Hand-over note after the visit

The customer builds pallet transport into packaging lines and sells it to machine builders, who install it as part of their own plant. They want a low self-driving robot that takes a pallet off a stand, carries it through the warehouse and sets it down on another stand. They expect 600 a year.

**Load**
- 500 kg, stacked up to 1,200 mm, centre of mass within 100 mm of the middle.
- Pallets 1200 x 800 to EN 13698-1: two tunnels, 227.5 wide, 100 high, 372.5 between centres.

**Stands (fixed)**
- They hold the pallet by its outer boards, underside 350 mm above the floor.
- Lips reach down to 335 mm; posts leave 1,050 mm clear.
- The pallet must rise 15 mm clear within 5 s.

**Driving**
- At least 1.8 m/s; laden stop within 1.8 m; 3 % ramps.
- Turns on the spot within an 1,800 mm circle.
- Old floors dip 10 mm within half a metre. It must not lose drive there. Nothing hangs lower than 20 mm.
- At most 350 kg empty, for the mezzanines.

**Energy**
- 10 h between charges, driving a quarter of the time, half of that laden.
- Existing 48 V, 35 A floor chargers: two sprung heads, 20 mm across, 70 mm apart square to travel, which rise up to 35 mm once it has parked. Parking error is 10 mm sideways and 50 mm lengthwise.

**Surroundings**
- Dusty halls with some dripping water: IP52 for the electronics.
- People walk everywhere: ISO 3691-4, with an emergency stop in reach from every side.

**Upkeep**
- The machine builders' own fitters look after it. Battery and computer must come out by hand, the battery without tools.
- After an electronics fault it must be possible to push it clear.

**Cost**
- Parts and assembly at most EUR 13,000.

Processes and suppliers are open.

## Design

## What the stand and the pallet dictate

The tunnel roof stands at 350 + 100 = 450 mm. I put the deck at 322, which is 13 under the lips, and make the body 910 wide over its bumpers, which leaves 70 to each post. Two lift rails, 162 wide and 372 apart, have about 33 mm on either side in the tunnels. Lowered, they are 87 high and pass 41 under the roof. A stroke of 60 lifts the pallet 19 off the stand.

Once clear, the robot lowers the pallet onto its deck. The rails then stand 13 below the tunnel roof, so the lift carries nothing while travelling.

With the load 100 mm off to one side, one rail takes 0.5 + 100/372 = 77 %, or 3.8 kN. Its moving top adds about 0.2, so each lift must raise 4.0 kN. Gross mass is 315 + 500 = 815 kg, or 8.0 kN.

## Keeping the driven wheels on a poor floor

Two driven wheels stand at mid-length, so the robot turns about its own middle and sweeps 1,564 mm. With the axle 500 further back, the front corners would sweep about 2.5 m.

Six wheels on a rigid frame could leave the driven pair hanging over a dip. At a grip of 0.33, a laden stop at 1.1 m/s² down a 3 % ramp, which adds 0.3, needs 815 x 1.4 / 0.33 = 3.5 kN on the drive wheels. Springs that gave this would lift the empty robot, which weighs only 3.1 kN. So a rocking arm on each side joins the drive wheel to the front caster. Its pivot lies 170 ahead of the wheel and 295 behind the caster's contact. The pivots carry 76 % of the weight and the drive wheels 63 % of that. With the arms' and drives' own weight this comes to about 3.9 kN laden and 1.6 kN empty. Load and grip rise together.

The arms swing 3° each way, which allows 24 mm of height between drive wheel and caster. Rubber buffers cushion them, and window edges in the front cross plates stop them. The frame still rests on four points, so a rear caster may unload in a dip. The drive wheels stay loaded.

The arms are 19 mm S355, laser cut, with both seats bored in one set-up. They turn on one 35 mm hardened shaft. With the load off-centre on a level floor, one arm carries up to about 4.1 kN. Its wheels run about 108 mm outside the shaft's housing: 443 N m / 4,180 mm³ = 106 MPa.

## Drive torque and stopping

Ramp and rolling take 8.0 kN x (3 % + 1.5 %) = 360 N, or 18 N m a wheel. A 2.4 N m servo motor through a 20:1 gearbox gives 2.4 x 20 x 0.9 = 43 N m, and the rest accelerates the robot at 0.6 m/s². At 2 m/s the 200 mm wheels turn at 191 rpm and the motors at 3,820, under their 4,000 limit.

The controllers hold the robot to 1.8 m/s, and a safety stop is controlled, at 1.1 m/s². A stop at 1.5 could tip a high load on a ramp. The safety PLC can't tell a laden robot from an empty one, so both keep to these limits. Down a 3 % ramp the stop asks 815 x 1.4 x 0.1 / 2 = 57 N m a wheel, against 86 peak, and it takes 1.8² / 2.2 = 1.47 m. The gearbox is rated at 120 N m. Two ball bearings on a hollow spindle carry the wheel, so the gearbox shaft sees torque only.

The spring brakes alone give 680 N, too little for the distance when laden. Contactors therefore also put resistors across the motors. I estimate 1.5 m for both together.

## Lifting inside an 87 mm rail

Upright screws are the obvious lift. Even with the deck only 5 mm under the lips, at 330, the raised top must stand 465 - 330 = 135 above it. With about 59 for nut, bearing and plates, the lowered rail is (135 + 59) / 2 = 97 high. That leaves 3 mm in the tunnel of a pallet lying on the deck. I lay the actuator flat instead. It turns two bell cranks, whose rollers raise the top.

The crank arms are 45 and 60 long and square to each other, so the ratio holds within about 3 % over the whole stroke. The 6.5 kN actuator gives 6.5 x 45/60 x 0.92 = 4.5 kN, against 4.0 needed, and 60 mm takes 3.5 s.

An actuator at each crank would need four, and four controller channels. The cost aim decides for one per rail, with tie rods to the second crank. Each crank has two rollers 103 apart, held in forks under the top, so a pallet bearing on the rail's edge does not roll the top.

Crank cheeks and tie rods are laser-cut S355. The linkage's pins and rollers are heat-treated 42CrMo4, and cranks and rollers turn on lined bushes. Glide buttons guide the top sideways, and a 25 mm pin guides it lengthwise.

## One set of plates for frame and sealed bay

A tube frame would need a separate cabinet: about 1.36 m² of sheet, or 16 kg even at 1.5 mm, and a second set of parts to weld and seal. Here two 4.76 mm webs, 434 apart, are both the main beams and the walls of the electronics bay. Floors, arches and cross plates are laser cut, bent where needed, and welded in a jig. At 600 a year this needs no tooling beyond the jig.

Foam seals the deck, lids, rear panel, drawer and camera windows, and a bead of silicone the joint round the camera panel. The wheel bays stay open below; drives, battery, scanners and proximity sensors lie outside the sealed bay and are sealed units.

## Covers with a slot to see through

One scanner at the front could not watch the robot back out. Two, at opposite corners, look through a waist slot in the covers at 201.5 mm. Each of the four corners has a stop button on its side.

The covers are PC-ABS, injection moulded with 3 mm walls and 1° draft. Opposite lower corners are the same part turned round, so all four need only two moulds. Lamp windows need side cores; button holes are drilled.

## Energy, contacts and cables

I estimate a mean draw of 145 W over the shift described. A 48 V, 34 Ah pack holds 1,632 Wh, and 90 % of that lasts 10.1 h. Two nickel-plated copper bars 25 mm above the floor meet the charger. A contactor keeps them dead elsewhere.

Power and data run in separate ducts; only the motor controllers' screened encoder cables lie with the power there. Each corner and hatch has its own harness with a plug pair inside the bay. Motors, controllers, safety PLC, scanners, casters and actuators are bought.

## Building and repairing it

The frame is welded and coated, then takes shaft, bogies and casters, power electronics, battery, drawer, hatches and corners. The looms, but for the lifts' leads, are laid in from above before the deck closes the bay. The rails follow, and the lids go on last.

For a battery change, the left hatch drops, a pull pin frees the lever, the lever disconnects, and the 14 kg pack slides out. The computer sits in a front drawer that pulls out 250 mm. A switch behind the rear hatch releases the holding brakes straight from the battery.

## Check against the brief

- **Stand and pallet:** met, with 13 mm under the lips and 70 to each post.
- **15 mm clear in 5 s:** 19 mm in 3.5 s by geometry; sag under load to be tested. A 10 mm dip under the robot would leave 9: the stands need level floor, or the lift more stroke.
- **500 kg, 100 mm off-centre:** lift force not shown: late in the stroke it is 4.5 x 0.97 = 4.4 kN against 4.0, on an assumed efficiency, to be tested. The strength of arms, rails and linkage has still to be worked out. With a 1,200 mm stack the frame would begin to tip at an estimated 2.7 m/s², or 1.8 with the load 100 forward. A 3 % ramp downhill adds 0.3 to a stop, so one at 1.5 would leave nothing with the load forward. The stop at 1.1 uses 1.1 + 0.3 = 1.4 of the 1.8: met by these estimates. The resistors' drag grows with speed, from 75 N at 0.3 m/s to 450 at 1.8. From there brakes, resistors and rolling drag alone take (680 + 450 + 120) / 815 = 1.5 of it, ramp or not; to be tested.
- **Speed and ramp:** met, set to 1.8 m/s of the 2.0 that the drives reach, and 43 N m against 18.
- **Stop within 1.8 m:** 1.47 m controlled, about 1.5 on brakes and resistors; to be tested together with the reaction time, for which 1.8 - 1.5 = 0.3 m is left.
- **Turning circle:** met, 1,564 mm of 1,800.
- **Dips:** met for the drive, with 24 mm of swing against 10; a rear caster may unload, and how far a high load then rocks is to be worked out.
- **Ground clearance:** met on a level floor, 25 mm. With both drive wheels in a 10 mm dip, as little as 15 is left to the floor around it. Whether the 20 mm hold there too must be asked of the customer. Higher copper bars could miss the charger: at 30, its heads have 35 - 30 = 5 of travel left, too little where the floor dips 10.
- **Mass:** met, 315 kg of 350.
- **10 h:** not shown: 1 % to spare on an estimated draw, and none for an ageing pack. Constant laden driving shortens it. The draw has to be measured, and the pack enlarged to suit.
- **Chargers:** met on a level floor with the bars at 25 mm, which leaves the heads 35 - 25 = 10 of travel. The bars, 44 x 210, cover heads and parking error, 40 x 120. A 10 mm dip takes all the travel, so the floor at each charger must be checked and levelled.
- **IP52:** to be tested; it covers the bay only. The lamp boards, light strips, buttons, battery socket, lift actuators and limit switches outside it have no rating yet and must be sealed to match. The weak spot is the camera panel. Its windows stand 1.1 mm off the cameras, and the joint round it is up to 1.6 wide; left open, both would lead into the bay. A 1.5 mm foam ring on each camera's face, squeezed to 1.1, closes the windows, and a bead of neutral-cure silicone, run in from outside, the joint.
- **ISO 3691-4:** to be assessed. The rail skirts close to 3 mm above the deck, so the lift runs only with the scanners' fields clear. At a stand these must end short of its posts, 70 away; whether a hand can then reach in from the side has to be checked. At 201.5 the scanners look over the standard's lying test body, 200 thick: missed there. They and the waist slot must come down; how far has to be worked out with tilt and floor dips.
- **Stop buttons:** met in the open, one at each corner, 230 mm from the end. Reach between a stand's posts has to be checked.
- **Battery and computer by hand:** met; the battery needs no tools, the computer is unscrewed.
- **Pushing clear:** the brakes can be released after an electronics fault, but not with a flat battery, until a charged one is in. The force needed is to be tested.
- **Cost:** not costed; parts and assembly must be priced against the EUR 13,000. Single actuators per rail, shared corner moulds and untooled sheet parts serve it.

One more limit: the lengthwise guide's seat in the rail top begins to yield at an estimated 3 kN, so the robot must not shove a jammed pallet.

The model that follows doesn't have the lower scanners and waist slot yet. They hold up its release, because people could be hurt.

design.py (build123d, millimetres) builds the pieces and their assembly, and ends with product, the parts list, where each made piece names the folder of its shop programs. Its other words: bodies: what moves as one, the first standing still; joins: how the copies of a body hold; joints: a tree, each at 0 in the pose drawn; stops: copies that meet at the end of a range; loops: pins that close a linkage; couples: gears, screws, belts and cables; rolls: how it runs on the floor; order: each copy with the way it comes from, and how far; show: about six seconds of the product at work; along: threaded on before the wire is fixed; carries: the load of its use; yearly: how many are made in a year; spec: the ratings, loads, sizes and flows of such a product; drives: what moves each axis; tools: tool points with their payload; harnesses: wires and cables with their ends, holds and runs, cut to length. Part 1 of 5:

FILE: design.py
"""Warehouse mobile robot, 1350 x 910 x 322, with a two-rail pallet lift. Its front is toward -y and its left toward +x."""

from functools import cache
from math import asin, atan2, copysign, cos, degrees, hypot, radians, sin, tan

from build123d import *


# Stock
THIN, SHEET, PLATE, LINK, CHEEK, BEARER, PAD, ARM = 1.52, 3.04, 4.76, 6.35, 7.94, 9.53, 15.88, 19.05
BEND_R = {THIN: 2, SHEET: 3.2, PLATE: 5}
PITCH = {3: 0.5, 4: 0.7, 5: 0.8, 6: 1, 8: 1.25, 10: 1.5, 12: 1.75}
CLEAR = {3: 3.4, 4: 4.5, 5: 5.5, 6: 6.6, 8: 9, 10: 11}
LEAD_IN, CLINCH_HOLE, STANDOFF_HOLE = 0.5, 5.4, 4.2

# Body: half widths, half lengths and heights
BUMPER_X, BUMPER_Y, BUMPER_FROM = 455, 675, 240
DECK_X, DECK_Y, DECK_Z, RIM_Z = 432, 652, 322, 297
BODY_X, BODY_Y, CORNER_R = 432, 650, 60
SEAM_X, SEAM_Y = 216, 396
SKIRT_Z, SLOT_LOW, SLOT_HIGH, COVER_TOP = 52, 183, 220, 296
SCAN_Z = (SLOT_LOW + SLOT_HIGH) / 2
WALL, DRAFT, EDGE_R = 3, 1, 4
END_FACE, END_SLOT, END_RIM, END_HALF = 649, 610, 601, 214.5
SIDE_FACE, SIDE_SLOT, SIDE_RIM, SIDE_HALF = 400, 380, 375, 393.3
RECESS_HALF, RECESS_Z = 146, 90
PANEL_BOSSES = [(x, z) for x in (-95, 95) for z in (115, 165)]
CAMERA_AT, CAMERA_YAW, CAMERA_TILT = (25, 625, 133), 30, 12
CAMERA_FOAM, CAMERA_GAP = 1.5, 1.1  # the foam round a camera's window, free and squeezed
LAMP_X, LAMP_Y, LAMP_Z, LAMP_W, LAMP_H, LAMP_SCREW, LAMP_DEPTH = 271, 512, 255, 38, 56, 19, 10
STOP_Y, BUTTON_Z, BUTTON_PITCH, PANEL_CUT = 445, 260, 23, 54
ANTENNA_X = 325  # inside the plastic of two opposite corners, beyond the ends of the steel webs
LARGE_HOLE, SMALL_HOLE = 22.5, 16.5  # IEC 60947-5-1 mounting holes D22 and D16
LATCH_IN, LATCH_THROW, STRIP_Z = 25, 7, 215
END_STRIP, SIDE_STRIP, STRIP_LEAD = 175, 350, 15
SOCKET_D, SOCKET_L, SOCKET_DROP = 8, WALL + 8, 3.5  # a strip's M8 socket (IEC 61076-2-104) passes through its cover
SCANNER_AT, SCANNER_R, HOOD_R = (381, 601), 40, 35  # so far out that what the waist hides from it lies inside the bumpers
HOOD_ZS = (SLOT_LOW + 1.5, SLOT_HIGH + WALL + 2.5)
SCANNER_SCREWS, SCANNER_PLUGS, SCANNER_TOP = (28, 250), (15, 278), 294  # half pitches and heights
JACK_SCREWS = [(y, z) for z in (SCANNER_SCREWS[1] - 9, SCANNER_SCREWS[1] + 9) for y in (-SCANNER_SCREWS[0], SCANNER_SCREWS[0])]
JACK_GAP, ROLL_SLOT = 1, 2  # room to level a scanner by 1.5 degrees each way
DATUM_D, DATUM_HOLE, PLATE_EDGE = 6, 5.97, 248
DATUM_PINS = [(PLATE_EDGE + 1, 422), (PLATE_EDGE - DATUM_D / 2, 492)]
CORNER_SCREWS = [(283, 422), (355, 422), (283, 535)]  # reached through plugged holes in the deck, beside the rails
CORNER_CABLE, SHELF_HOLE, CORNER_SLEEVE, CORNER_MOUNT = (243, 545), 20, 8, (266, 482)
BUMPER_SCREWS = [(262, 634), (403, 622), (414, 420)]
LID_YS, LID_W, LID_L, LID_EDGE, ACCESS_HOLE = (-280, 0, 280), 180, 240, 11, 11
GASKET_FREE, GASKET, SPACER_D, SPACER_HOLE = 2.4, 1.6, 9, 8.6  # adhesive foam, squeezed down to the spacers that it holds captive

# Frame
WEB_X, WEB_END, WING_END = 217, 636, 393
WEB_OUT, WING_OUT = WEB_X + PLATE, SEAM_Y + PLATE
UNDER_DECK = DECK_Z - PLATE
FRAME_TOP = UNDER_DECK - BEARER
FLOOR_Z = 40
FLOOR_TOP = FLOOR_Z + SHEET
ARCH_Z, ARCH_HALF, MOTOR_ARCH_Y, BATTERY_Y = 183, 114, -13, 217
FLOOR_HALF, BELLY_YS, BELLY_LAP = 600, (-95, 72), 24  # the floor is open under the drives, whose plugs are reached from below
BELLY_SCREWS = [(x, y + s * BELLY_LAP / 2) for y, s in zip(BELLY_YS, (-1, 1)) for x in (-170, 0, 170)]
BEARER_XS, BEARER_HALF, CROSS_W = (152, 256), 620, 25
POST, POST_L, POST_THREAD = 31.75, 80, 25
POST_AT = (WEB_OUT + POST / 2, SEAM_Y - POST / 2)
REAR_FRAME_Y, HEADER_Z, SEAL_GAP, SEAL_T = 560, 280, 3, 4.5
JAMB_Y, CAM_DEPTH = END_RIM - SEAL_GAP, 17
BAY_YS = (SHEET - JAMB_Y, REAR_FRAME_Y)
DECK_SEAL_T, DECK_SEAL_H, DECK_SEAL_SQUEEZE = 12, 10, 2.5  # foam, stuck inside the bay's upper edge all round; the deck's bearers press it down
PANEL_Y = REAR_FRAME_Y + PLATE + GASKET
PANEL_SCREWS = [(-150, 266), (0, 266), (150, 266), (-192, 200), (192, 200), (-192, 130), (192, 130), (-150, 84), (0, 84), (150, 84)]
RELEASE_AT, SERVICE_AT, KEY_NOTCH = (45, 225), (-60, 225), 13
HINGE_Z, END_HINGE, SIDE_HINGE, HINGE_HOLE, SHOULDER_L = 64, 621, 383, 6.3, 8
BAR_Y, BAR_D, SIGNAL_Z, POWER_Z, BAR_DROP, BAR_THREAD = 460, 9.525, 256, 190, 26, 10
BAR_HALF = WEB_X - 0.4  # a tie bar drops in between the coated webs, and its two screws draw it taut
PAIR_X, PAIR_Z = 115, 283  # the corners' plug pairs, above the tie bars

# Drive and bogies
WHEEL_D, WHEEL_W, WHEEL_X, HUB_D = 200, 50, 342, 184
AXLE_Z = WHEEL_D / 2
GEAR_RATIO, MOTOR_NM, GEAR_YIELD, TOP_SPEED = 20, 2.4, 0.9, 2000
ARM_X, ARM_TOP, ARM_CHIN, ARM_NOSE, FORK_ROOT = 278, 165, 112, -412, -340
ARM_OUT = ARM_X + ARM
# With 500 kg stacked 1200 high the frame would begin to tip about the pivots at 2.7 m/s2.
PIVOT_Y, PIVOT_D, BOGIE_SWING = -170, 34.925, 3
BOSS_X, BOSS_L, BOSS_D, BUSH_D, BUSH_FLANGE = 260, 90, 55, 39, 2
SHAFT_HALF = BOSS_X + BOSS_L + BUSH_FLANGE + 0.5
HOUSING_D, HOUSING_T, HOUSING_PCD, HOUSING_BORE, HOUSING_LAND = 86, 16, 69, 35.2, 10
COLLAR_D, COLLAR_W, COLLAR_SCREW = 57, 14, (23, -7)
COLLAR_X = BOSS_X - BUSH_FLANGE - 0.2 - COLLAR_W
GEAR_PILOT, GEAR_PCD, GEAR_L, GEAR_SHAFT = 60, 76, 110, 22
MOTOR_L, MOTOR_PCD, BRAKE_L, ENCODER_L = 100, 90, 30, 20
BEARING_ID, BEARING_OD, BEARING_W, BEARING_X = 45, 75, 16, 321
SPINDLE_D, HUB_BORE = BEARING_ID - 0.02, BEARING_OD - 0.02  # g6 and N7 for the 6009 bearings, whose outer rings turn
RING_X, RING_PCD, CAP_X, CAP_T, CAP_PCD = BEARING_X + 2 * BEARING_W, 35, 359, 8, 91
SPINDLE_END = RING_X - 0.3  # short of the inner rings, so that the retaining ring clamps them
CAP_HUB_D, CAP_HUB_L, CAP_SCREW_Z, KEY_W, KEYWAY_TO, HUB_LIP = 40, 27, 17, 6, GEAR_SHAFT / 2 + 2.8, 34
SHAFT_THREAD, RING_THREAD, CAP_THREAD = 22, 10, 14
BUFFER_YS, BUFFER_D, BUFFER_H, BUFFER_SQUEEZE = (-350, -65), 25, 15, 1.5  # squeezed so far when the arm meets its steel stop in the wing
CASTER_X, CASTER_Y, CASTER_H, CASTER_D, TRAIL, CASTER_HOLES = 330, 500, 130, 100, 35, (52.5, 40)

# Lift: heights from the deck
RAIL_X, RAIL_W, RAIL_H, RAIL_HALF, NOSE_W, NOSE_L, SKIRT_GAP, STROKE = 186, 162, 87, 600, 108, 90, 3, 60
CHANNEL_HALF = RAIL_HALF - NOSE_L
NOSE_TIP, NOSE_RAMP = 67, 42
TONGUE_HALF, TONGUE_L, NOSE_DROP = 42, 38, 1
BASE_W, BASE_H, BASE_HALF = 142, RAIL_H - PLATE, 486
CRANK_Y, LIFT_ARM, PUSH_ARM, CRANK_ANGLE, CHEEK_X = 370, 60, 45, 30, 21
TRACK, TRACK_SLOT, TRACK_GAP, TRACK_R = 38, (40, 75), 24.2, 6
ROLLER_D, PIN_D, CRANK_SHAFT_D, TUBE_D, TUBE_BORE, TUBE_HALF = 24, 12, 15, 23, 17, 65.7
ROLLER_L, ROLLER_SPACER = 15, 15
CHEEK_BUSH_D, CHEEK_BUSH_L = PIN_D + 2, 8  # a crank swings on its link pin in lined ISO 3547 bushes, in H7 seats
TRACK_X = CHEEK_X + CHEEK + ROLLER_SPACER + ROLLER_L / 2 + 0.2  # two tracks to a crank, so that a load on the rail's edge does not roll it
CRANK_Z = BASE_H - TRACK - ROLLER_D / 2 + STROKE / 2
ROLLER_AT = (LIFT_ARM * cos(radians(CRANK_ANGLE)), -LIFT_ARM * sin(radians(CRANK_ANGLE)))
PUSH_AT = (-PUSH_ARM * sin(radians(CRANK_ANGLE)), -PUSH_ARM * cos(radians(CRANK_ANGLE)))
HOOK_ON = ROLLER_AT[0] + ROLLER_D / 2 - TRACK_SLOT[0] + 0.5  # the top is lowered so far along, and then slid onto its rollers
TAIL_AT, ACTUATOR_N, LINKAGE_YIELD = (-250, 50), 6500, 0.92
ACTUATOR_RUN = (CRANK_Y + PUSH_AT[0] - TAIL_AT[0], CRANK_Z + PUSH_AT[1] - TAIL_AT[1])
ACTUATOR_L = hypot(*ACTUATOR_RUN)
TIE_COLLAR, LUG_BORE, ROD_EYE, TAIL_HOLE = 4.5, 12.03, 22, 20
TIE_X = CHEEK_X + CHEEK + TIE_COLLAR + 0.3
GUIDE_Y, GUIDE_D, GUIDE_L, GUIDE_ROOT, GUIDE_FLANGE, GUIDE_PCD, BRIDGE_Z = -430, 25, 76.5, 1.2, 60, 42, 67.5
GLIDE_Y, GLIDE_Z, GLIDE_T = 470, 69, 4.5
RAIL_BOLTS, NOSE_SCREWS, RAIL_CABLE = (18, 470), (24, 532), (-52, -60)
SWITCH_X, SWITCH_Y, SWITCH_HOLES, SWITCH_HEAD, FLAG_HALF, FLAG_H = -51, 120, (13, 25), 49, 30, 37
SWITCH_OFF = FLAG_HALF - PUSH_AT[0] - 1  # the flag's edge reaches a switch's middle 1 before the end of the stroke

# Battery, drawer and electronics
BATTERY_X, BATTERY_L, BATTERY_W, BATTERY_H, BATTERY_Z = -192, 545, 204, 76, 95
# The socket's pins (y, z, diameter, length, taper): two guide pins that lead, two unlike poles, and the battery monitor's CAN pair
SOCKET_PINS = [(-25, -14, 8, 30, 2.5), (25, -14, 8, 30, 2.5), (-12, 0, 10, 15, 1.5), (12, 0, 8, 15, 1.5), (-5, 16, 3, 10, 0.8), (5, 16, 3, 10, 0.8)]
LEAD_X, LEAD_PITCH = -10, 22
LEVER_AT, LEVER_PLATE_X, LEVER_X, LEVER_UP, LEVER_SWING, LEVER_TAIL, LEVER_T = (358, 80), 343, 354, 135, 60, 28, BEARER
KEEPER_SCREWS = [(321, 160), (341, 160)]
SWITCH_SCREWS = [(-17, 17), (17, -17)]  # from the battery switch's axis; they take its switching torque
PAN_Z, PAN_FRONT, PAN_BACK, SLIDE_T, SLIDE_Y, SLIDE_Z, DRAWER_PULL = 60, -632, -335, 12.7, -462, 95, 250
SLIDE_SPACE = SLIDE_T + 0.4  # a 1/2 inch slide wants a side space of 12.7 to 13.5
PAN_HALF = WEB_X - SLIDE_SPACE
SLIDE_ENDS, SLIDE_LUG, SLIDE_SCREWS, RUNNER_SCREWS = (-125, 225), (205, 215), (-100, 200), (-100, 100)  # from SLIDE_Y
PAN_TOP = PAN_Z + SHEET
COVER_BOSSES = [(x, z) for x in (-170, 170) for z in (85, 160)]
CARRIER_Z = FLOOR_TOP + LINK
CARRIER_SCREWS = [(x, y) for x in (-198, 198) for y in (385, 540)]
# The proximity sensors stand inside the skirts, above their edges, and look down under them at the floor about 110 beyond.
PROXIMITY_X, PROXIMITY_Y, PROXIMITY_Z, PROXIMITY_DIP, PROXIMITY_SCREWS = 285, 603, 88, 22, (24, 42)
PROXIMITY_KNEE, PROXIMITY_BEND, PROXIMITY_TAB, PROXIMITY_EYE, PROXIMITY_TOP = 368, 15, 20, 22, 16
CONTACT_X, CONTACT_Y, CONTACT_STUD, INSULATOR, INSULATOR_SCREW_X, SLEEVE_HOLE = 35, -385, 85, 10, 78, 10.3
# Each sleeve stands proud of the insulator, so that nut and disc spring clamp only metal: lug, sleeve and contact. A wave washer takes up the insulator's thickness.
# The sleeve's flange holds the lug and its lead clear above the edge of the floor's window
SLEEVE_PROUD, SLEEVE_FLANGE, DISC_SPRING = 1.5, 4, 1.5
LUG_Z = SLEEVE_PROUD + SLEEVE_FLANGE
DUCT_X, DUCT_Y, DUCT_L, DUCT_SCREW = 190, 100, 400, 150
BOARD_AT, BOARD_W, BOARD_L, BOARD_T, STANDOFF_H = (10, -40), 220, 120, 1.6, 10
BOARD_HOLES = [(x, y) for x in (-104, 0, 104) for y in (-54, 54)]
LAMP_BOARD, RAIL_AT = (36, 52), (112, -490)


def corner_nets(code):
    """Two lamps, two proximity sensors and a scanner; code is F or R, then L or R."""
    return 2 * ["+24V", f"WHITE_{code}", f"AMBER_{code[1]}", f"RED_{code[0]}"] + ["+24V_SENSE", "GND", f"NEAR1_{code}", "+24V_SENSE", "GND", f"NEAR2_{code}", "+24V_SENSE", "GND"]


STRIP_NETS = ["+24V", "STRIP_R", "STRIP_G", "STRIP_B"]
# The power board's sockets: where they stand, and the nets of their pins
BOARD_PLUGS = {
    "J1": ((24, 48), ["+24V_IN", "GND"]),
    "J2": ((50, -48), ["+24V_PC", "+24V_PLC", "+24V_PC", "CANH", "GND", "GND", "GND", "CANL"]),
    "J3": ((80, 8), corner_nets("RL")),
    "J4": ((80, -40), corner_nets("FR")),
    "J5": ((80, -24), corner_nets("FL")),
    "J6": ((80, 24), corner_nets("RR")),
    "J7": ((80, -8), 4 * STRIP_NETS),
    "J8": ((80, 40), ["+24V_DRIVE", "+24V_DRIVE", "CANH", "CANH", "GND", "GND", "CANL", "CANL"]),
    "J9": ((54, 48), ["REMOTE", "BUTTON", "+24V", "GND", "GND", "GND"]),
}
# Flanged units: height of their seat, half pitch of their two screws, places
UNITS = {
    "Computer": (PAN_TOP, (0, 72), [(-105, -490)]),
    "Motor controller": (CARRIER_Z, (0, 80), [(-72, BAR_Y), (-150, BAR_Y)]),
    "Brake contactor": (CARRIER_Z, (0, 30), [(0, 405), (0, 513)]),
    "Safety contactor": (CARRIER_Z, (35, 0), [(68, 405), (68, 515)]),
    "Fuse block": (CARRIER_Z, (0, 32), [(158, 410)]),
    "Terminal bar": (CARRIER_Z, (39, 0), [(158, 492)]),
    "Branch fuse block": (CARRIER_Z, (39, 0), [(158, 520)]),
    "Charge contactor": (ARCH_Z, (0, 35), [(-120, 250)]),
    "Lift controller": (ARCH_Z, (0, 52), [(0, 245)]),
    "Converter": (ARCH_Z, (0, 72), [(115, 220)]),
    "Speaker": (FLOOR_TOP, (0, 36), [(135, -260), (-135, -260)]),
}
CARRIER_UNITS = [name for name, (seat, *_) in UNITS.items() if seat == CARRIER_Z]
FLANGE, MOUNT_THREAD, MOTOR_MOUNT = 3, 2.5, (66, 0, -83)

# Pallet
PALLET_W, PALLET_L, PALLET_BLOCK, PALLET_BOARD, PALLET_TUNNEL = 800, 1200, 92, 21, 86

X, Y, Z = Vector(1, 0, 0), Vector(0, 1, 0), Vector(0, 0, 1)
CUT = Mode.SUBTRACT


# ---------------------------------------------------------------- features


def at(point, way=Z, across=None):
    """A place whose z axis points along way."""
    return Location(Plane(origin=point, x_dir=across, z_dir=way))


def polar(r, angle):
    return r * cos(radians(angle)), r * sin(radians(angle))


def circle(pcd, count, start=0):
    return [polar(pcd / 2, start + 360 * k / count) for k in range(count)]


def four(x, y, about=(0, 0)):
    return [(about[0] + i * x, about[1] + j * y) for j in (-1, 1) for i in (1, -1)]


def block(xs, ys, zs, mode=Mode.ADD):
    with Locations(Pos(*(sum(s) / 2 for s in (xs, ys, zs)))):
        Box(*(abs(s[1] - s[0]) for s in (xs, ys, zs)), mode=mode)


def rod(d, start, way, length, mode=Mode.ADD):
    with Locations(at(start, way)):
        Cylinder(d / 2, length, align=(Align.CENTER, Align.CENTER, Align.MIN), mode=mode)


def holes(d, points, way=Z, depth=30):
    """Holes that begin at the points and run along way."""
    with Locations(*(at(p, way) for p in points)):
        Cylinder(d / 2, depth, align=(Align.CENTER, Align.CENTER, Align.MIN), mode=CUT)


def tapped(d, points, way, depth):
    """Blind threads, with the core hole three pitches deeper."""
    holes(d, points, way, depth)
    holes(round(d - PITCH[d], 1), points, way, depth + 3 * PITCH[d])


def countersunk(d, points, way, depth):
    """Seats for ISO 10642 heads."""
    holes(CLEAR[d], points, way, depth)
    with Locations(*(at(p, way) for p in points)):
        Cone(1.12 * d, d / 2, 0.62 * d, align=(Align.CENTER, Align.CENTER, Align.MIN), mode=CUT)


def outline(points, plane=Plane.XY, inset=0):
    """A polygon; a third number rounds that corner."""
    with BuildSketch() as sketch:
        with BuildLine():
            Polyline(*(p[:2] for p in points), close=True)
        make_face()
        for p in points:
            if len(p) > 2:
                fillet(sketch.vertices().sort_by_distance((*p[:2], 0))[0], p[2])
        if inset:
            offset(amount=-inset, kind=Kind.INTERSECTION)
    face = sketch.face()
    return plane * (face if face.normal_at().Z > 0 else -face)


def oblong(xs, ys, r=0):
    return [(x, y, r) if r else (x, y) for x, y in ((xs[0], ys[0]), (xs[1], ys[0]), (xs[1], ys[1]), (xs[0], ys[1]))]


def span(half, middle=0):
    return middle - half, middle + half


def prism(points, length, plane=Plane.XY, mode=Mode.ADD):
    extrude(outline(points, plane), length, dir=plane.z_dir, mode=mode)


def drafted(points, z0, z1, inset=0, mode=Mode.ADD):
    """A prism that narrows by the mould's draft from z0 to z1."""
    face = outline(points, Plane.XY.offset(z0), inset)
    extrude(face if z1 > z0 else -face, abs(z1 - z0), taper=DRAFT, mode=mode)


def turned(profile, mode=Mode.ADD):
    """A body of revolution about z through (radius, z) points."""
    revolve(outline(profile, Plane.XZ), Axis.Z, mode=mode)


def folded(path, t, plane, length):
    """Bent sheet: path is one face of its section, and the metal lies to the left of it."""
    points = [Vector(p) for p in path]
    ways = [(b - a).normalized() for a, b in zip(points, points[1:])]
    near, far = [], []
    for p, a, b in zip(points, ways[:1] + ways, ways + ways[-1:]):
        q, turn = p + Z.cross(a + b) * (t / (1 + a.dot(b))), a.cross(b).Z
        inner, outer = ((BEND_R[t],), (BEND_R[t] + t,)) if abs(turn) > 1e-6 else ((), ())
        near.append((p.X, p.Y, *(outer if turn > 0 else inner)))
        far.append((q.X, q.Y, *(inner if turn > 0 else outer)))
    prism(near + far[::-1], length, plane)


def trim(planes, grow=0):
    """Cuts the part back to facets (point, outward normal) and to their mirror images in x."""
    for point, normal in planes:
        for side in (1, -1) if abs(Vector(normal).X) > 1e-6 else (1,):
            p, n = (Vector(side * v.X, v.Y, v.Z) for v in (Vector(point), Vector(normal).normalized()))
            split(bisect_by=Plane(origin=p + n * grow, z_dir=n), keep=Keep.BOTTOM)


def facet(a, b, c):
    return a, (Vector(c) - Vector(a)).cross(Vector(b) - Vector(a))


def other_hand(piece, plane=Plane.XZ):
    with BuildPart() as part:
        add(piece)
        mirror(about=plane, mode=Mode.REPLACE)
    return part.part


def mount_holes(copy):
    """The M4 threads for the tie mounts and bonding screws on that copy."""
    with Locations(*(place_of(copy).inverse() * seat for host, seat in (TIE_MOUNTS | BONDS).values() if host == copy)):
        Cylinder(2, 2 * PLATE, mode=CUT)


def unit_screws(*names):
    return [(x + s * dx, y + s * dy, z) for z, (dx, dy), spots in map(UNITS.get, names) for x, y in spots for s in (-1, 1)]


# ---------------------------------------------------------------- covers
# Corner pieces are drawn at the rear left, hatches facing +y.

CORNER_PLAN = [(SEAM_X, SEAM_Y, 7), (BODY_X, SEAM_Y, 7), (BODY_X, BODY_Y, CORNER_R), (SEAM_X, BODY_Y, 7)]
PANEL_PLAN = [*CORNER_PLAN[:2], (BODY_X, BODY_Y - PANEL_CUT, 10), (BODY_X - PANEL_CUT, BODY_Y, 10), CORNER_PLAN[3]]
WAIST_PLAN = [(SEAM_X + 3, SEAM_Y + 3, 7), (SIDE_SLOT, SEAM_Y + 3), (SIDE_SLOT, 425, 20), (258, END_SLOT, 20), (SEAM_X + 3, END_SLOT)]


def on_upper_wall(x, y, heading, z):
    """A place on the drafted outside of an upper corner: z points out and y up."""
    out = Vector(*polar(1, heading))
    return at(Vector(x, y, z) - out * (COVER_TOP - z) * tan(radians(DRAFT)), out - Z * tan(radians(DRAFT)), Z.cross(out))


def lamp_seats(hand=1):
    return [on_upper_wall(LAMP_X, hand * BODY_Y, hand * 90, LAMP_Z), on_upper_wall(BODY_X, hand * LAMP_Y, 0, LAMP_Z)]


def stop_seat(hand=1):
    return on_upper_wall(BODY_X, hand * STOP_Y, 0, BUTTON_Z)


BUTTON_SEATS = [on_upper_wall(BODY_X - PANEL_CUT / 2, BODY_Y - PANEL_CUT / 2, 45, BUTTON_Z) * Pos(k * BUTTON_PITCH, -8) for k in (-1, 0, 1)]


def camera_seat(side):
    """The middle of a camera's glass, on a cover that faces +y: z points out and y up."""
    level = Vector(side * sin(radians(CAMERA_YAW)), cos(radians(CAMERA_YAW)))
    return at((side * CAMERA_AT[0], *CAMERA_AT[1:]), level + Z * tan(radians(CAMERA_TILT)), Z.cross(level))


@cache
def lower_skin(inset=0):
    with BuildPart() as part:
        drafted(CORNER_PLAN, SKIRT_Z, SLOT_LOW - inset, inset)
        fillet(part.edges().group_by(Axis.Z)[-1], EDGE_R - inset)
        drafted(WAIST_PLAN, SLOT_LOW - 10, SLOT_HIGH - inset, inset)
    return part.part


@cache
def upper_skin(inset=0, panel=False):
    with BuildPart() as part:
        drafted(PANEL_PLAN if panel else CORNER_PLAN, COVER_TOP, SLOT_HIGH + inset, inset)
        fillet(part.edges().group_by(Axis.Z)[0], EDGE_R - inset)
    return part.part


def open_to_frame(closed_z, rim_z):
    """Takes away a corner's two inner walls, where web and wing stand."""
    lean = abs(closed_z - rim_z) * tan(radians(DRAFT))
    x, y = WEB_OUT + 0.6 + lean, WING_OUT + 0.6 + lean
    drafted([(200, 380), (WING_END + 1 + lean, 380), (WING_END + 1 + lean, y), (x + 5, y), (x, y + 5), (x, WEB_END + 1 + lean), (200, WEB_END + 1 + lean)], closed_z, rim_z, mode=CUT)


@cache
def lamp_window(reach=2):
    """The side core that forms a lamp's window."""
    with BuildPart() as part:
        grow = 0.2 + (reach + WALL) * tan(radians(DRAFT))
        drafted(oblong(span(LAMP_W / 2 + grow), span(LAMP_H / 2 + grow), 6 + grow), reach, -WALL - 0.5)
    return part.part


def corner_fixings(z):
    """Seats for the steel sleeves, and notches through which the cover slides off the sensors' cables and the datum pins."""
    holes(CORNER_SLEEVE - 0.1, [(*p, z) for p in CORNER_SCREWS], Z, WALL)
    for (x, y), half in [(CORNER_CABLE, SHELF_HOLE / 2 + 2), *((p, DATUM_D / 2 + 2) for p in DATUM_PINS)]:
        prism(oblong((SEAM_X - 20, x + half), span(half, y), half - 1), WALL, Plane.XY.offset(z), CUT)


@cache
def make_lower_corner():
    with BuildPart() as part:
        add(lower_skin())
        add(lower_skin(WALL), mode=CUT)
        open_to_frame(SLOT_HIGH + 1, SKIRT_Z - 1)
        corner_fixings(SLOT_HIGH - WALL)
    return part.part


def make_lower_scanner_corner():
    return other_hand(make_lower_corner())


@cache
def make_upper_corner(panel=False):
    with BuildPart() as part:
        add(upper_skin(0, panel))
        add(upper_skin(WALL, panel), mode=CUT)
        open_to_frame(SLOT_HIGH - 1, COVER_TOP + 1)
        corner_fixings(SLOT_HIGH)
        with Locations(*lamp_seats()):
            add(lamp_window(), mode=CUT)
        with Locations(stop_seat()):
            Cylinder(LARGE_HOLE / 2, 4 * WALL, mode=CUT)
        if panel:
            with Locations(*BUTTON_SEATS):
                Cylinder(SMALL_HOLE / 2, 4 * WALL, mode=CUT)
    return part.part


def make_upper_panel_corner():
    return make_upper_corner(True)


def make_upper_scanner_corner():
    with BuildPart() as part:
        add(make_upper_corner())
        holes(2 * HOOD_R + 3, [(*SCANNER_AT, SLOT_HIGH)], Z, WALL)
    return other_hand(part.part)


@cache
def hatch_skin(half, rim, slot, face, inset=0):
    """A tray from its rim out to its face, with the waist slot across it."""
    with BuildPart() as part:
        extrude(-outline(oblong(span(half), (SKIRT_Z, COVER_TOP), 5.5), Plane.XZ.offset(-rim), inset), face - rim - inset, taper=DRAFT)
        fillet(part.edges().group_by(Axis.Y)[-1], EDGE_R - inset)
        flare = (face + 1 - slot + inset) * tan(radians(DRAFT))
        low, high = SLOT_LOW + 0.5 - inset, SLOT_HIGH - 0.5 + inset
        prism([(slot - inset, low, 1 + inset), (face + 1, low - flare), (face + 1, high + flare), (slot - inset, high, 1 + inset)], 2 * half + 2, Plane.YZ.offset(-half - 1), CUT)
    return part.part


END_HATCH, SIDE_HATCH = (END_HALF, END_RIM, END_SLOT, END_FACE), (SIDE_HALF, SIDE_RIM, SIDE_SLOT, SIDE_FACE)


@cache
def camera_wedge(inset):
    flank = Plane(camera_seat(1))
    with BuildPart() as part:
        block(span(70), (END_RIM + 1, END_FACE), (RECESS_Z - 10, SLOT_LOW))
        trim([(flank.origin + flank.z_dir * (WALL + CAMERA_GAP), flank.z_dir), ((0, 630, SLOT_LOW), (0, 1, 0.16)), ((48, END_SLOT, SLOT_LOW), (1, 0.1, 0.06)),
              ((0, END_SLOT, SLOT_LOW - 1), (0, 0.03, 1))], -inset)
    return part.part


@cache
def camera_recess(inset):
    """The scoop in the camera panel, less the wedge that holds the cameras."""
    mouth, sill, back = (RECESS_HALF - 3, END_FACE, RECESS_Z + 4), (56, END_FACE - 25, RECESS_Z + 7), (56, END_SLOT + 5, 160)
    with BuildPart() as part:
        block(span(RECESS_HALF + 30), (back[1] - inset, END_FACE + 1), (RECESS_Z - 10, SLOT_LOW + 6))
        trim([facet(mouth, (0, END_FACE, RECESS_Z + 2.5), sill), facet(mouth, sill, back), facet(mouth, back, (*back[:2], SLOT_LOW))], inset)
        add(camera_wedge(inset), mode=CUT)
    return part.part


@cache
def front_skin(inset=0):
    with BuildPart() as part:
        add(hatch_skin(*END_HATCH, inset))
        pocket = outline(oblong(span(RECESS_HALF), (RECESS_Z, SCAN_Z), 4), Plane.XZ.offset(inset - END_SLOT), -inset)
        extrude(-pocket, END_FACE - END_SLOT + 1, taper=-DRAFT, mode=CUT)
    return part.part


@cache
def panel_skin(inset=0):
    with BuildPart() as part:
        rim = outline(oblong(span(RECESS_HALF - 0.3), (RECESS_Z + 0.3, SLOT_LOW), 5), Plane.XZ.offset(-END_SLOT), inset)
        extrude(-rim, END_FACE - END_SLOT - 1 - inset, taper=DRAFT)
        if inset:
            add(camera_bay())
            split(bisect_by=Plane.XZ.offset(-END_SLOT), keep=Keep.BOTTOM)
        add(camera_recess(inset), mode=CUT)
    return part.part


@cache
def camera_bay():
    """The room in which the cameras pass the front cover."""
    with BuildPart() as part:
        extrude(-outline(oblong(span(46), (RECESS_Z - 8, SLOT_LOW - 6), 2), Plane.XZ.offset(-END_RIM)), 38, taper=DRAFT)
    return part.part


def screw_bosses(points, y, length):
    """For 4.2 tapping screws that come from behind."""
    with Locations(*(at((x, y, z), Y) for x, z in points)):
        Cone(4.2, 4.2 + length * tan(radians(DRAFT)), length, align=(Align.CENTER, Align.CENTER, Align.MIN))
        Cone(1.75, 1.75 - length / 90, length - 0.5, align=(Align.CENTER, Align.CENTER, Align.MIN), mode=CUT)


def make_camera_panel():
    """A bead of neutral-cure silicone, run in from outside, closes the joint between it and the front cover."""
    with BuildPart() as shell:
        add(panel_skin())
        add(panel_skin(WALL), mode=CUT)
    with BuildPart() as part:
        screw_bosses(PANEL_BOSSES, END_SLOT, END_FACE - END_SLOT)
        add(panel_skin(), mode=Mode.INTERSECT)
        add(shell.part)
        for side in (-1, 1):
            window = outline(oblong(span(5.5), (-33, 36), 5), Plane(Pos(0, -0.5, 0) * camera_seat(side)))
            extrude(window, 7, dir=Y, mode=CUT)
    return part.part


def slot_holes(slot, keeper, strip):
    holes(SMALL_HOLE, [(s * (keeper - LATCH_IN), slot, SCAN_Z) for s in (-1, 1)], -Y, WALL)
    holes(SOCKET_D + 0.6, [(strip - STRIP_LEAD, slot, STRIP_Z - SOCKET_DROP)], -Y, WALL)


def make_front_cover():
    with BuildPart() as part:
        add(front_skin())
        add(front_skin(WALL), mode=CUT)
        slot_holes(END_SLOT, WEB_X, END_STRIP)
        screw_bosses(COVER_BOSSES, -PAN_FRONT, END_FACE - WALL + PAN_FRONT + 0.5)
        add(camera_bay(), mode=CUT)
        holes(CLEAR[4], [(x, END_SLOT, z) for x, z in PANEL_BOSSES], -Y, WALL)
    return part.part


def hatch(sizes, keeper, strip, hinge):
    with BuildPart() as part:
        add(hatch_skin(*sizes))
        add(hatch_skin(*sizes, WALL), mode=CUT)
        slot_holes(sizes[2], keeper, strip)
        for side in (-1, 1):
            holes(HINGE_HOLE, [(side * sizes[0], hinge, HINGE_Z)], X * -side, 2 * WALL)
    return part.part


def make_rear_hatch():
    return hatch(END_HATCH, WEB_X, END_STRIP, END_HINGE)


def make_side_hatch():
    return hatch(SIDE_HATCH, SEAM_Y, SIDE_STRIP, SIDE_HINGE)


def deck_corner(grow):
    return [(100, 300), (DECK_X + grow, 300), (DECK_X + grow, DECK_Y + grow, CORNER_R + grow), (100, DECK_Y + grow)]


@cache
def bumper_skin(inset=0):
    with BuildPart() as part:
        drafted([(BUMPER_FROM, SEAM_Y, 9), (BUMPER_X, SEAM_Y, 12), (BUMPER_X, BUMPER_Y, CORNER_R + BUMPER_X - DECK_X), (BUMPER_FROM, BUMPER_Y, 12)], RIM_Z, DECK_Z - inset, inset)
        fillet(part.edges().group_by(Axis.Z)[-1], EDGE_R - inset)
        drafted(deck_corner(0.5 + inset), DECK_Z + 1, UNDER_DECK - inset, mode=CUT)
    return part.part


@cache
def make_bumper():
    with BuildPart() as part:
        add(bumper_skin())
        add(bumper_skin(WALL), mode=CUT)
        drafted(deck_corner(-30), DECK_Z, RIM_Z - 1, mode=CUT)
        holes(CLEAR[4], [(*p, UNDER_DECK) for p in BUMPER_SCREWS], -Z, WALL)
    return part.part


def make_scanner_bumper():
    return other_hand(make_bumper())


@cache
def lens_skin(inset=0):
    with BuildPart() as part:
        drafted(oblong(span(LAMP_W / 2), span(LAMP_H / 2), 6), -WALL - 2, 1 - inset, inset)
        if not inset:
            fillet(part.edges().group_by(Axis.Z)[-1], 1)
    return part.part


def make_lamp_lens():
    with BuildPart() as part:
        add(lens_skin())
        drafted(oblong(span(LAMP_W / 2 + 4), span(LAMP_H / 2 + 2.5), 6), -WALL - 2, -WALL)
        add(lens_skin(2), mode=CUT)
        with Locations(*((0, s * LAMP_SCREW, -LAMP_DEPTH) for s in (-1, 1))):
            Cone(2.9, 3.05, LAMP_DEPTH - 0.5, align=(Align.CENTER, Align.CENTER, Align.MIN))
            Cone(1.2, 1.1, LAMP_DEPTH - 1, align=(Align.CENTER, Align.CENTER, Align.MIN), mode=CUT)
    return part.part


def lid_screws(y=0):
    return four(LID_W / 2 - LID_EDGE, LID_L / 2 - LID_EDGE, (0, y))


def make_deck():
    end_half, side_half = BUMPER_FROM - 1, SEAM_Y - 1
    with BuildPart() as part:
        prism(oblong(span(DECK_X), span(DECK_Y), CORNER_R), PLATE, Plane.XY.offset(UNDER_DECK))
        for s in (-1, 1):  # bend reliefs
            block(span(end_half + PLATE), (s * (DECK_Y - 13), s * BUMPER_Y), (RIM_Z, DECK_Z), CUT)
            block((s * (DECK_X - 13), s * BUMPER_X), span(side_half + PLATE), (RIM_Z, DECK_Z), CUT)
        folded([(DECK_X, RIM_Z), (DECK_X, DECK_Z), (-DECK_X, DECK_Z), (-DECK_X, RIM_Z)], PLATE, Plane.XZ.offset(-side_half), 2 * side_half)
        folded([(DECK_Y, RIM_Z), (DECK_Y, DECK_Z), (-DECK_Y, DECK_Z), (-DECK_Y, RIM_Z)], PLATE, Plane.YZ.offset(-end_half), 2 * end_half)
        for y in LID_YS:
            prism(oblong(span(LID_W / 2 + 1), span(LID_L / 2 + 1, y), 11), PLATE, Plane.XY.offset(UNDER_DECK), CUT)
        for s in (-1, 1):
            holes(13, [(*p, UNDER_DECK) for p in four(*RAIL_BOLTS, (s * RAIL_X, 0))])
            holes(14, [(s * (RAIL_X + RAIL_CABLE[0]), s * RAIL_CABLE[1], UNDER_DECK)])
        holes(25, [(*p, UNDER_DECK) for p in four(*POST_AT)])
        holes(4, [(*p, UNDER_DECK) for spot in BUMPER_SCREWS for p in four(*spot)])
        with Locations(*((*p, DECK_Z) for spot in CORNER_SCREWS for p in four(*spot))):
            CounterSinkHole(ACCESS_HOLE / 2, ACCESS_HOLE / 2 + 1, counter_sink_angle=90)
    return part.part


def make_rail_top():
    with BuildPart() as part:
        folded([(RAIL_W / 2, SKIRT_GAP), (RAIL_W / 2, RAIL_H), (-RAIL_W / 2, RAIL_H), (-RAIL_W / 2, SKIRT_GAP)], PLATE, Plane.XZ.offset(-CHANNEL_HALF), 2 * CHANNEL_HALF)
        prism(oblong(span(TONGUE_HALF), span(CHANNEL_HALF + TONGUE_L), 14), PLATE, Plane.XY.offset(BASE_H))  # the pallet's end boards bear on these tongues
        holes(GUIDE_FLANGE + 0.5, [(0, GUIDE_Y, BASE_H)])
        holes(4, [(*p, BASE_H) for p in four(*NOSE_SCREWS)])
    return part.part


@cache
def nose_skin(inset=0):
    """The tapered, ramped end of a rail, from y = 0 on, with a step behind it and a pocket on top that lie under the channel and its tongue."""
    lean = tan(radians(DRAFT))
    with BuildPart() as part:
        block(span(RAIL_W), (-40, NOSE_L + 10), (SKIRT_GAP, RAIL_H - NOSE_DROP - inset))
        trim([((RAIL_W / 2, 0, SKIRT_GAP), (1, 0, lean)), ((0, NOSE_L, SKIRT_GAP), (0, 1, 0.07)), ((0, -35, SKIRT_GAP), (0, -1, lean)),
              ((NOSE_W / 2, NOSE_L, SKIRT_GAP), (1, (RAIL_W - NOSE_W) / 2 / (NOSE_L - 28), 0.08)), ((0, NOSE_L, NOSE_TIP), (0, RAIL_H - NOSE_DROP - NOSE_TIP, NOSE_RAMP))], -inset)
        fillet(part.edges().filter_by(lambda e: e.center().Z > SKIRT_GAP + 1 and e.center().Y > -25), 9 - inset)
        prism([(-50, BASE_H - inset), (0.3 + inset, BASE_H - inset), (0.5 + inset, RAIL_H + 5), (-50, RAIL_H + 5)], 2 * RAIL_W, Plane.YZ.offset(-RAIL_W), CUT)
        drafted(oblong(span(TONGUE_HALF), (-30, TONGUE_L), 14), RAIL_H, BASE_H - inset, -0.6 - inset, CUT)
    return part.part


def make_rail_nose():
    with BuildPart() as part:
        add(nose_skin())
        add(nose_skin(WALL), mode=CUT)
        drafted([(-100, 1.8), (-100, -60), (100, -60), (100, 1.8), (48, 1.8), (48, -26), (-48, -26), (-48, 1.8)], RAIL_H + 1, SKIRT_GAP - 1, mode=CUT)
        holes(CLEAR[4], [(x, NOSE_SCREWS[1] - CHANNEL_HALF, BASE_H) for x in span(NOSE_SCREWS[0])], -Z, WALL)
    return part.part


def make_pallet():
    """1200 x 800, the outline of EN 13698-1."""
    xs, ys = (-(PALLET_W - PALLET_BLOCK) / 2, 0, (PALLET_W - PALLET_BLOCK) / 2), (-(PALLET_L - PALLET_BLOCK) / 2, 0, (PALLET_L - PALLET_BLOCK) / 2)
    with BuildPart() as part:
        for x in xs:
            block(span(PALLET_BLOCK / 2, x), span(PALLET_L / 2), (0, 16))
            for y in ys:
                prism(oblong(span(PALLET_BLOCK / 2 - 2, x), span(PALLET_BLOCK / 2 - 2, y), 6), PALLET_TUNNEL)
        for y in ys:
            block(span(PALLET_W / 2), span(PALLET_BLOCK / 2, y), (PALLET_TUNNEL, PALLET_TUNNEL + PALLET_BOARD))
        with Locations((0, 0, PALLET_TUNNEL + 1.5 * PALLET_BOARD)), GridLocations(xs[2] / 3, 0, 7, 1):
            Box(PALLET_BLOCK, PALLET_L, PALLET_BOARD)
    return part.part


# ---------------------------------------------------------------- frame
# Webs are drawn in (y, z), wings and cross plates in (x, z).


def plate(points, t, drilled=None):
    """A flat piece; drilled gives the centres of its holes by diameter."""
    with BuildPart() as part:
        prism(points, t)
        for d, centres in (drilled or {}).items():
            holes(d, centres)
    return part.part


def keeper_window(slot):
    return oblong((slot - 32, slot - 11.9), span(7, SCAN_Z), 2)


def arm_reach(edge, y, way=1):
    """The height at y of the bogie arm's top or chin, swung fully up (1) or down (-1)."""
    swing = radians(BOGIE_SWING)
    return round(AXLE_Z + (edge - AXLE_Z) / cos(swing) + way * abs(y - PIVOT_Y) * tan(swing), 2)


BUNDLE_HOLE, CABLE_HOLE = 34, 14
WEB_GROMMETS = [(y, SIGNAL_Z) for y in span(BAR_Y)]
SWITCH_GROMMETS = [(LEVER_AT[0], z) for z in span(LEAD_PITCH / 2, LEVER_AT[1])]
STRIP_GROMMETS = [(-322, 62), (358, 80)]
TIE_BARS = [(-BAR_Y, SIGNAL_Z - BAR_DROP), (BAR_Y, SIGNAL_Z - BAR_DROP), (BAR_Y, POWER_Z - BAR_DROP)]


def web():
    end = [(WEB_END - 30, FLOOR_Z - 6, 10), (WEB_END, SKIRT_Z + 2, 5), (WEB_END, SLOT_LOW, 2), (END_SLOT, SLOT_LOW, 3), (END_SLOT, SLOT_HIGH, 3), (WEB_END, SLOT_HIGH, 2), (WEB_END, FRAME_TOP, 2)]
    arch = [(-54, FLOOR_Z - 6), (-54, 166, 20), (74, 166, 20), (74, FLOOR_Z - 6)]
    with BuildPart() as part:
        prism(end + [(-p[0], *p[1:]) for p in end[::-1]] + arch, PLATE)
        holes(50.2, [(PIVOT_Y, AXLE_Z)])
        holes(CLEAR[8], [(PIVOT_Y + u, AXLE_Z + v) for u, v in circle(HOUSING_PCD, 4, 45)])
        holes(BUNDLE_HOLE, WEB_GROMMETS)
        holes(5, [(END_HINGE, HINGE_Z)])
        holes(CLEAR[5], [(SLIDE_Y + y, SLIDE_Z) for y in SLIDE_SCREWS] + TIE_BARS)
        prism(keeper_window(END_SLOT), PLATE, mode=CUT)  # behind the rear frame, outside the sealed bay
        holes(5, [(y, PROXIMITY_Z + v) for r in PROXIMITY_SCREWS for u, v in [polar(r, 90 - PROXIMITY_DIP)] for y in span(PROXIMITY_Y + u)])
    return part.part


def make_left_web():
    with BuildPart() as part:
        add(web())
        prism(oblong(span(BATTERY_W / 2 + 1.2 + SHEET, BATTERY_Y), (BATTERY_Z - SHEET, BATTERY_Z + BATTERY_H + 3), 6), PLATE, mode=CUT)
        holes(CABLE_HOLE, STRIP_GROMMETS[:1] + SWITCH_GROMMETS)
        mount_holes("Left web-1")
    return part.part


def make_right_web():
    with BuildPart() as part:
        add(web())
        holes(CLEAR[6], [(y, BATTERY_Z + BATTERY_H / 2) for y in span(22, BATTERY_Y)])
        holes(CABLE_HOLE, STRIP_GROMMETS[1:])
        mount_holes("Right web-1")
    return part.part


def wing():
    with BuildPart() as part:
        prism([(WEB_OUT, FLOOR_Z - 2), (WING_END - 14, FLOOR_Z - 2, 8), (WING_END, SKIRT_Z, 8), (WING_END, SLOT_LOW, 2), (SIDE_SLOT, SLOT_LOW, 3),
               (SIDE_SLOT, SLOT_HIGH, 3), (WING_END, SLOT_HIGH, 2), (WING_END, UNDER_DECK, 2), (268, UNDER_DECK, 2), (268, FRAME_TOP, 3), (WEB_OUT, FRAME_TOP)], PLATE)
        prism(keeper_window(SIDE_SLOT), PLATE, mode=CUT)
        holes(5, [(SIDE_HINGE, HINGE_Z)])
    return part.part


def make_rear_wing():
    with BuildPart() as part:
        add(wing())
        holes(CLEAR[6], KEEPER_SCREWS)
        mount_holes("Rear wing-2")
    return part.part


def make_front_wing():
    """The bogie arm passes through its window, whose upper and lower edges stop it."""
    with BuildPart() as part:
        add(wing())
        prism(oblong((ARM_X - 12, 420), (arm_reach(ARM_CHIN, -WING_OUT, -1), arm_reach(ARM_TOP, -WING_OUT)), 10), PLATE, mode=CUT)
        mount_holes("Front wing-1")
    return part.part


SPEAKER_NUTS = [p[:2] for p in unit_screws("Speaker")]


def make_floor():
    with BuildPart() as part:
        add(plate(oblong(span(WEB_X), (BELLY_YS[1], FLOOR_HALF)), SHEET, {CLINCH_HOLE: CARRIER_SCREWS + BELLY_SCREWS[3:]}))
        mount_holes("Floor-1")
    return part.part


def make_belly_cover():
    with BuildPart() as part:
        add(plate(oblong(span(WEB_X - 5), (BELLY_YS[0] - BELLY_LAP, BELLY_YS[1] + BELLY_LAP), 6), THIN, {CLEAR[4]: BELLY_SCREWS}))
        for x in span(WEB_X):  # the gearboxes dip into these notches
            prism(oblong(span(35, x), span(25), 6), THIN, mode=CUT)
    return part.part


def make_front_floor():
    with BuildPart() as part:
        prism(oblong(span(WEB_X), (-FLOOR_HALF, BELLY_YS[0])), SHEET)
        holes(CLINCH_HOLE, SPEAKER_NUTS + BELLY_SCREWS[:3])
        holes(46, UNITS["Speaker"][2])
        mount_holes("Front floor-1")
        holes(CLEAR[4], four(INSULATOR_SCREW_X, CONTACT_STUD, (0, CONTACT_Y)))
        for y in span(CONTACT_STUD, CONTACT_Y):
            prism(oblong(span(60), (y - 20, y + 30), 8), SHEET, mode=CUT)
    return part.part


def arch(middle, screws):
    with BuildPart() as part:
        folded([(ARCH_HALF, FLOOR_TOP), (ARCH_HALF, ARCH_Z), (-ARCH_HALF, ARCH_Z), (-ARCH_HALF, FLOOR_TOP)], SHEET, Plane.YZ.offset(-WEB_X), 2 * WEB_X)
        holes(CLINCH_HOLE, [(x, y - middle, ARCH_Z) for x, y in screws], -Z, SHEET)
    return part.part


DUCT_SCREWS = four(DUCT_X, DUCT_SCREW, (0, DUCT_Y))
ARCH_NUTS = DUCT_SCREWS + [p[:2] for p in unit_screws("Charge contactor", "Lift controller", "Converter")]
MOTOR_GROMMET, ENCODER_GROMMET, HATCH_GROMMET = (148, 66), (30, 138), (125, 62)
SOCKET_GROMMETS = [(BATTERY_X + LEAD_X, BATTERY_Z + BATTERY_H / 2 + k * LEAD_PITCH) for k in (-1, 0, 1)]

def make_motor_arch():
    with BuildPart() as part:
        add(arch(MOTOR_ARCH_Y, ARCH_NUTS[:2]))
        holes(BUNDLE_HOLE, [(x, MOTOR_GROMMET[1] - MOTOR_ARCH_Y, ARCH_Z) for x in span(MOTOR_GROMMET[0])], -Z, SHEET)
        holes(CABLE_HOLE, [(x, -ARCH_HALF, ENCODER_GROMMET[1]) for x in span(ENCODER_GROMMET[0])], Y, SHEET)
        holes(STANDOFF_HOLE, [(BOARD_AT[0] + x, BOARD_AT[1] + y - MOTOR_ARCH_Y, ARCH_Z) for x, y in BOARD_HOLES], -Z, SHEET)
        mount_holes("Motor arch-1")
    return part.part


def make_battery_arch():
    with BuildPart() as part:
        add(arch(BATTERY_Y, ARCH_NUTS[2:]))
        holes(CABLE_HOLE, [(x, ARCH_HALF, z) for x, z in SOCKET_GROMMETS], -Y, SHEET)
        mount_holes("Battery arch-1")
    return part.part


def make_battery_tray():
    half = BATTERY_W / 2 + 1
    with BuildPart() as part:
        folded([(half, 22), (half, 0), (-half, 0), (-half, 22)], SHEET, Plane.YZ.offset(BATTERY_X), 335 - BATTERY_X)
        block((-WEB_X, BATTERY_X), span(half - 8), (-SHEET, 0))
    return part.part


def make_mudguard():
    """Shuts the battery's end, its switch and their leads off from the left tyre and the ground."""
    front = WHEEL_D / 2 + 7
    with BuildPart() as part:
        folded([(front, BATTERY_Z + BATTERY_H + 5), (front, FLOOR_Z), (SEAM_Y, FLOOR_Z)], SHEET, Plane.YZ.offset(WEB_OUT), 136)
    return part.part


def make_corner_shelf():
    corners = [(WEB_OUT, WING_OUT), (SIDE_SLOT - 6, WING_OUT), (SIDE_SLOT - 6, 423, 15), (254, END_SLOT - 6, 15), (WEB_OUT, END_SLOT - 6)]
    return plate(corners, PLATE, {5: CORNER_SCREWS, SHELF_HOLE: [CORNER_CABLE], DATUM_HOLE: DATUM_PINS})


def make_post():
    with BuildPart() as part:
        block(span(POST / 2), span(POST / 2), (-POST_L, 0))
        tapped(10, [(0, 0, 0)], -Z, POST_THREAD)
    return part.part


def header(half, top):
    """An angle under the deck, on which a hatch's seal sits."""
    with BuildPart() as part:
        folded([(22, top), (-SHEET, top), (-SHEET, HEADER_Z)], SHEET, Plane.YZ.offset(-half), 2 * half)
    return part.part


def make_end_header():
    return header(WEB_X, FRAME_TOP)


def make_side_header():
    return header(SEAM_Y, UNDER_DECK)


JAMB_W, JAMB_ZS = 5.5, (FLOOR_Z + 4, COVER_TOP + 4)
JAMB_EDGE = oblong(JAMB_ZS, span(JAMB_W / 2))
END_SEAL_EDGE, SIDE_SEAL_EDGE = (oblong(span(half), span(6)) for half in (WEB_X - JAMB_W, round(SIDE_HALF) - 6))
DECK_SEAL_EDGE, CROSS_SEAL_EDGE = (oblong(ends, (DECK_SEAL_SQUEEZE - DECK_SEAL_H, DECK_SEAL_SQUEEZE)) for ends in (BAY_YS, span(WEB_X - DECK_SEAL_T)))


def make_deck_seal():
    return plate(DECK_SEAL_EDGE, DECK_SEAL_T)


def make_cross_seal():
    return plate(CROSS_SEAL_EDGE, DECK_SEAL_T)


def make_end_seal():
    return plate(END_SEAL_EDGE, SEAL_T)


def make_side_seal():
    return plate(SIDE_SEAL_EDGE, SEAL_T)


def make_jamb_plate():
    """Lies on a web: its front edge carries the seal on which the drawer's rim shuts, and its window takes the latch's cam."""
    front, low, keep = -JAMB_Y, FLOOR_TOP + 12, CAM_DEPTH - END_SLOT - 0.1
    with BuildPart() as part:
        prism([(front, low), (front + 10, low), (front + 10, SCAN_Z - 30, 5), (front + 27, SCAN_Z - 13, 5), (front + 27, SCAN_Z + 26, 5),
               (front + 10, SCAN_Z + 43, 5), (front + 10, HEADER_Z), (front, HEADER_Z)], PLATE)
        prism(oblong((keep, keep + 15), (SCAN_Z - 7, SCAN_Z + 20), 2), PLATE, mode=CUT)
    return part.part


def make_jamb_seal():
    return plate(JAMB_EDGE, SEAL_T)


def make_sill():
    return plate(oblong(span(WEB_X), span(6)), SHEET)


def make_tie_bar():
    with BuildPart() as part:
        Cylinder(BAR_D / 2, 2 * BAR_HALF)
        for s in (-1, 1):
            tapped(5, [(0, 0, s * BAR_HALF)], Z * -s, BAR_THREAD)
    return part.part


def make_buffer_bracket():
    with BuildPart() as part:
        folded([(-28, 32), (-28, 0), (28, 0), (28, 32)], PLATE, Plane.YZ.offset(WEB_OUT), ARM_OUT + 6 - WEB_OUT)
        holes(CLEAR[6], [(ARM_X + ARM / 2, 0, 0)])
    return part.part


def make_rear_caster_pad():
    return plate([(WEB_OUT, WING_OUT), (380, WING_OUT), (398, 440, 10), (398, 556, 10), (WEB_OUT, 556)], PAD, {10: four(*CASTER_HOLES, (CASTER_X, CASTER_Y))})


PANEL_OUTLINE = oblong(span(202), (75, 276), 5)
PANEL_WINDOW = oblong(span(178), (96, 254), 10)


def make_rear_frame():
    with BuildPart() as part:
        add(plate(oblong(span(WEB_X), (FLOOR_TOP, FRAME_TOP)), PLATE, {5: PANEL_SCREWS, CABLE_HOLE: [HATCH_GROMMET]}))
        prism(PANEL_WINDOW, PLATE, mode=CUT)
        mount_holes("Rear frame-1")
    return part.part


def make_panel_gasket():
    with BuildPart() as part:
        add(plate(PANEL_OUTLINE, GASKET_FREE, {SPACER_HOLE: PANEL_SCREWS}))
        prism(PANEL_WINDOW, GASKET_FREE, mode=CUT)
    return part.part
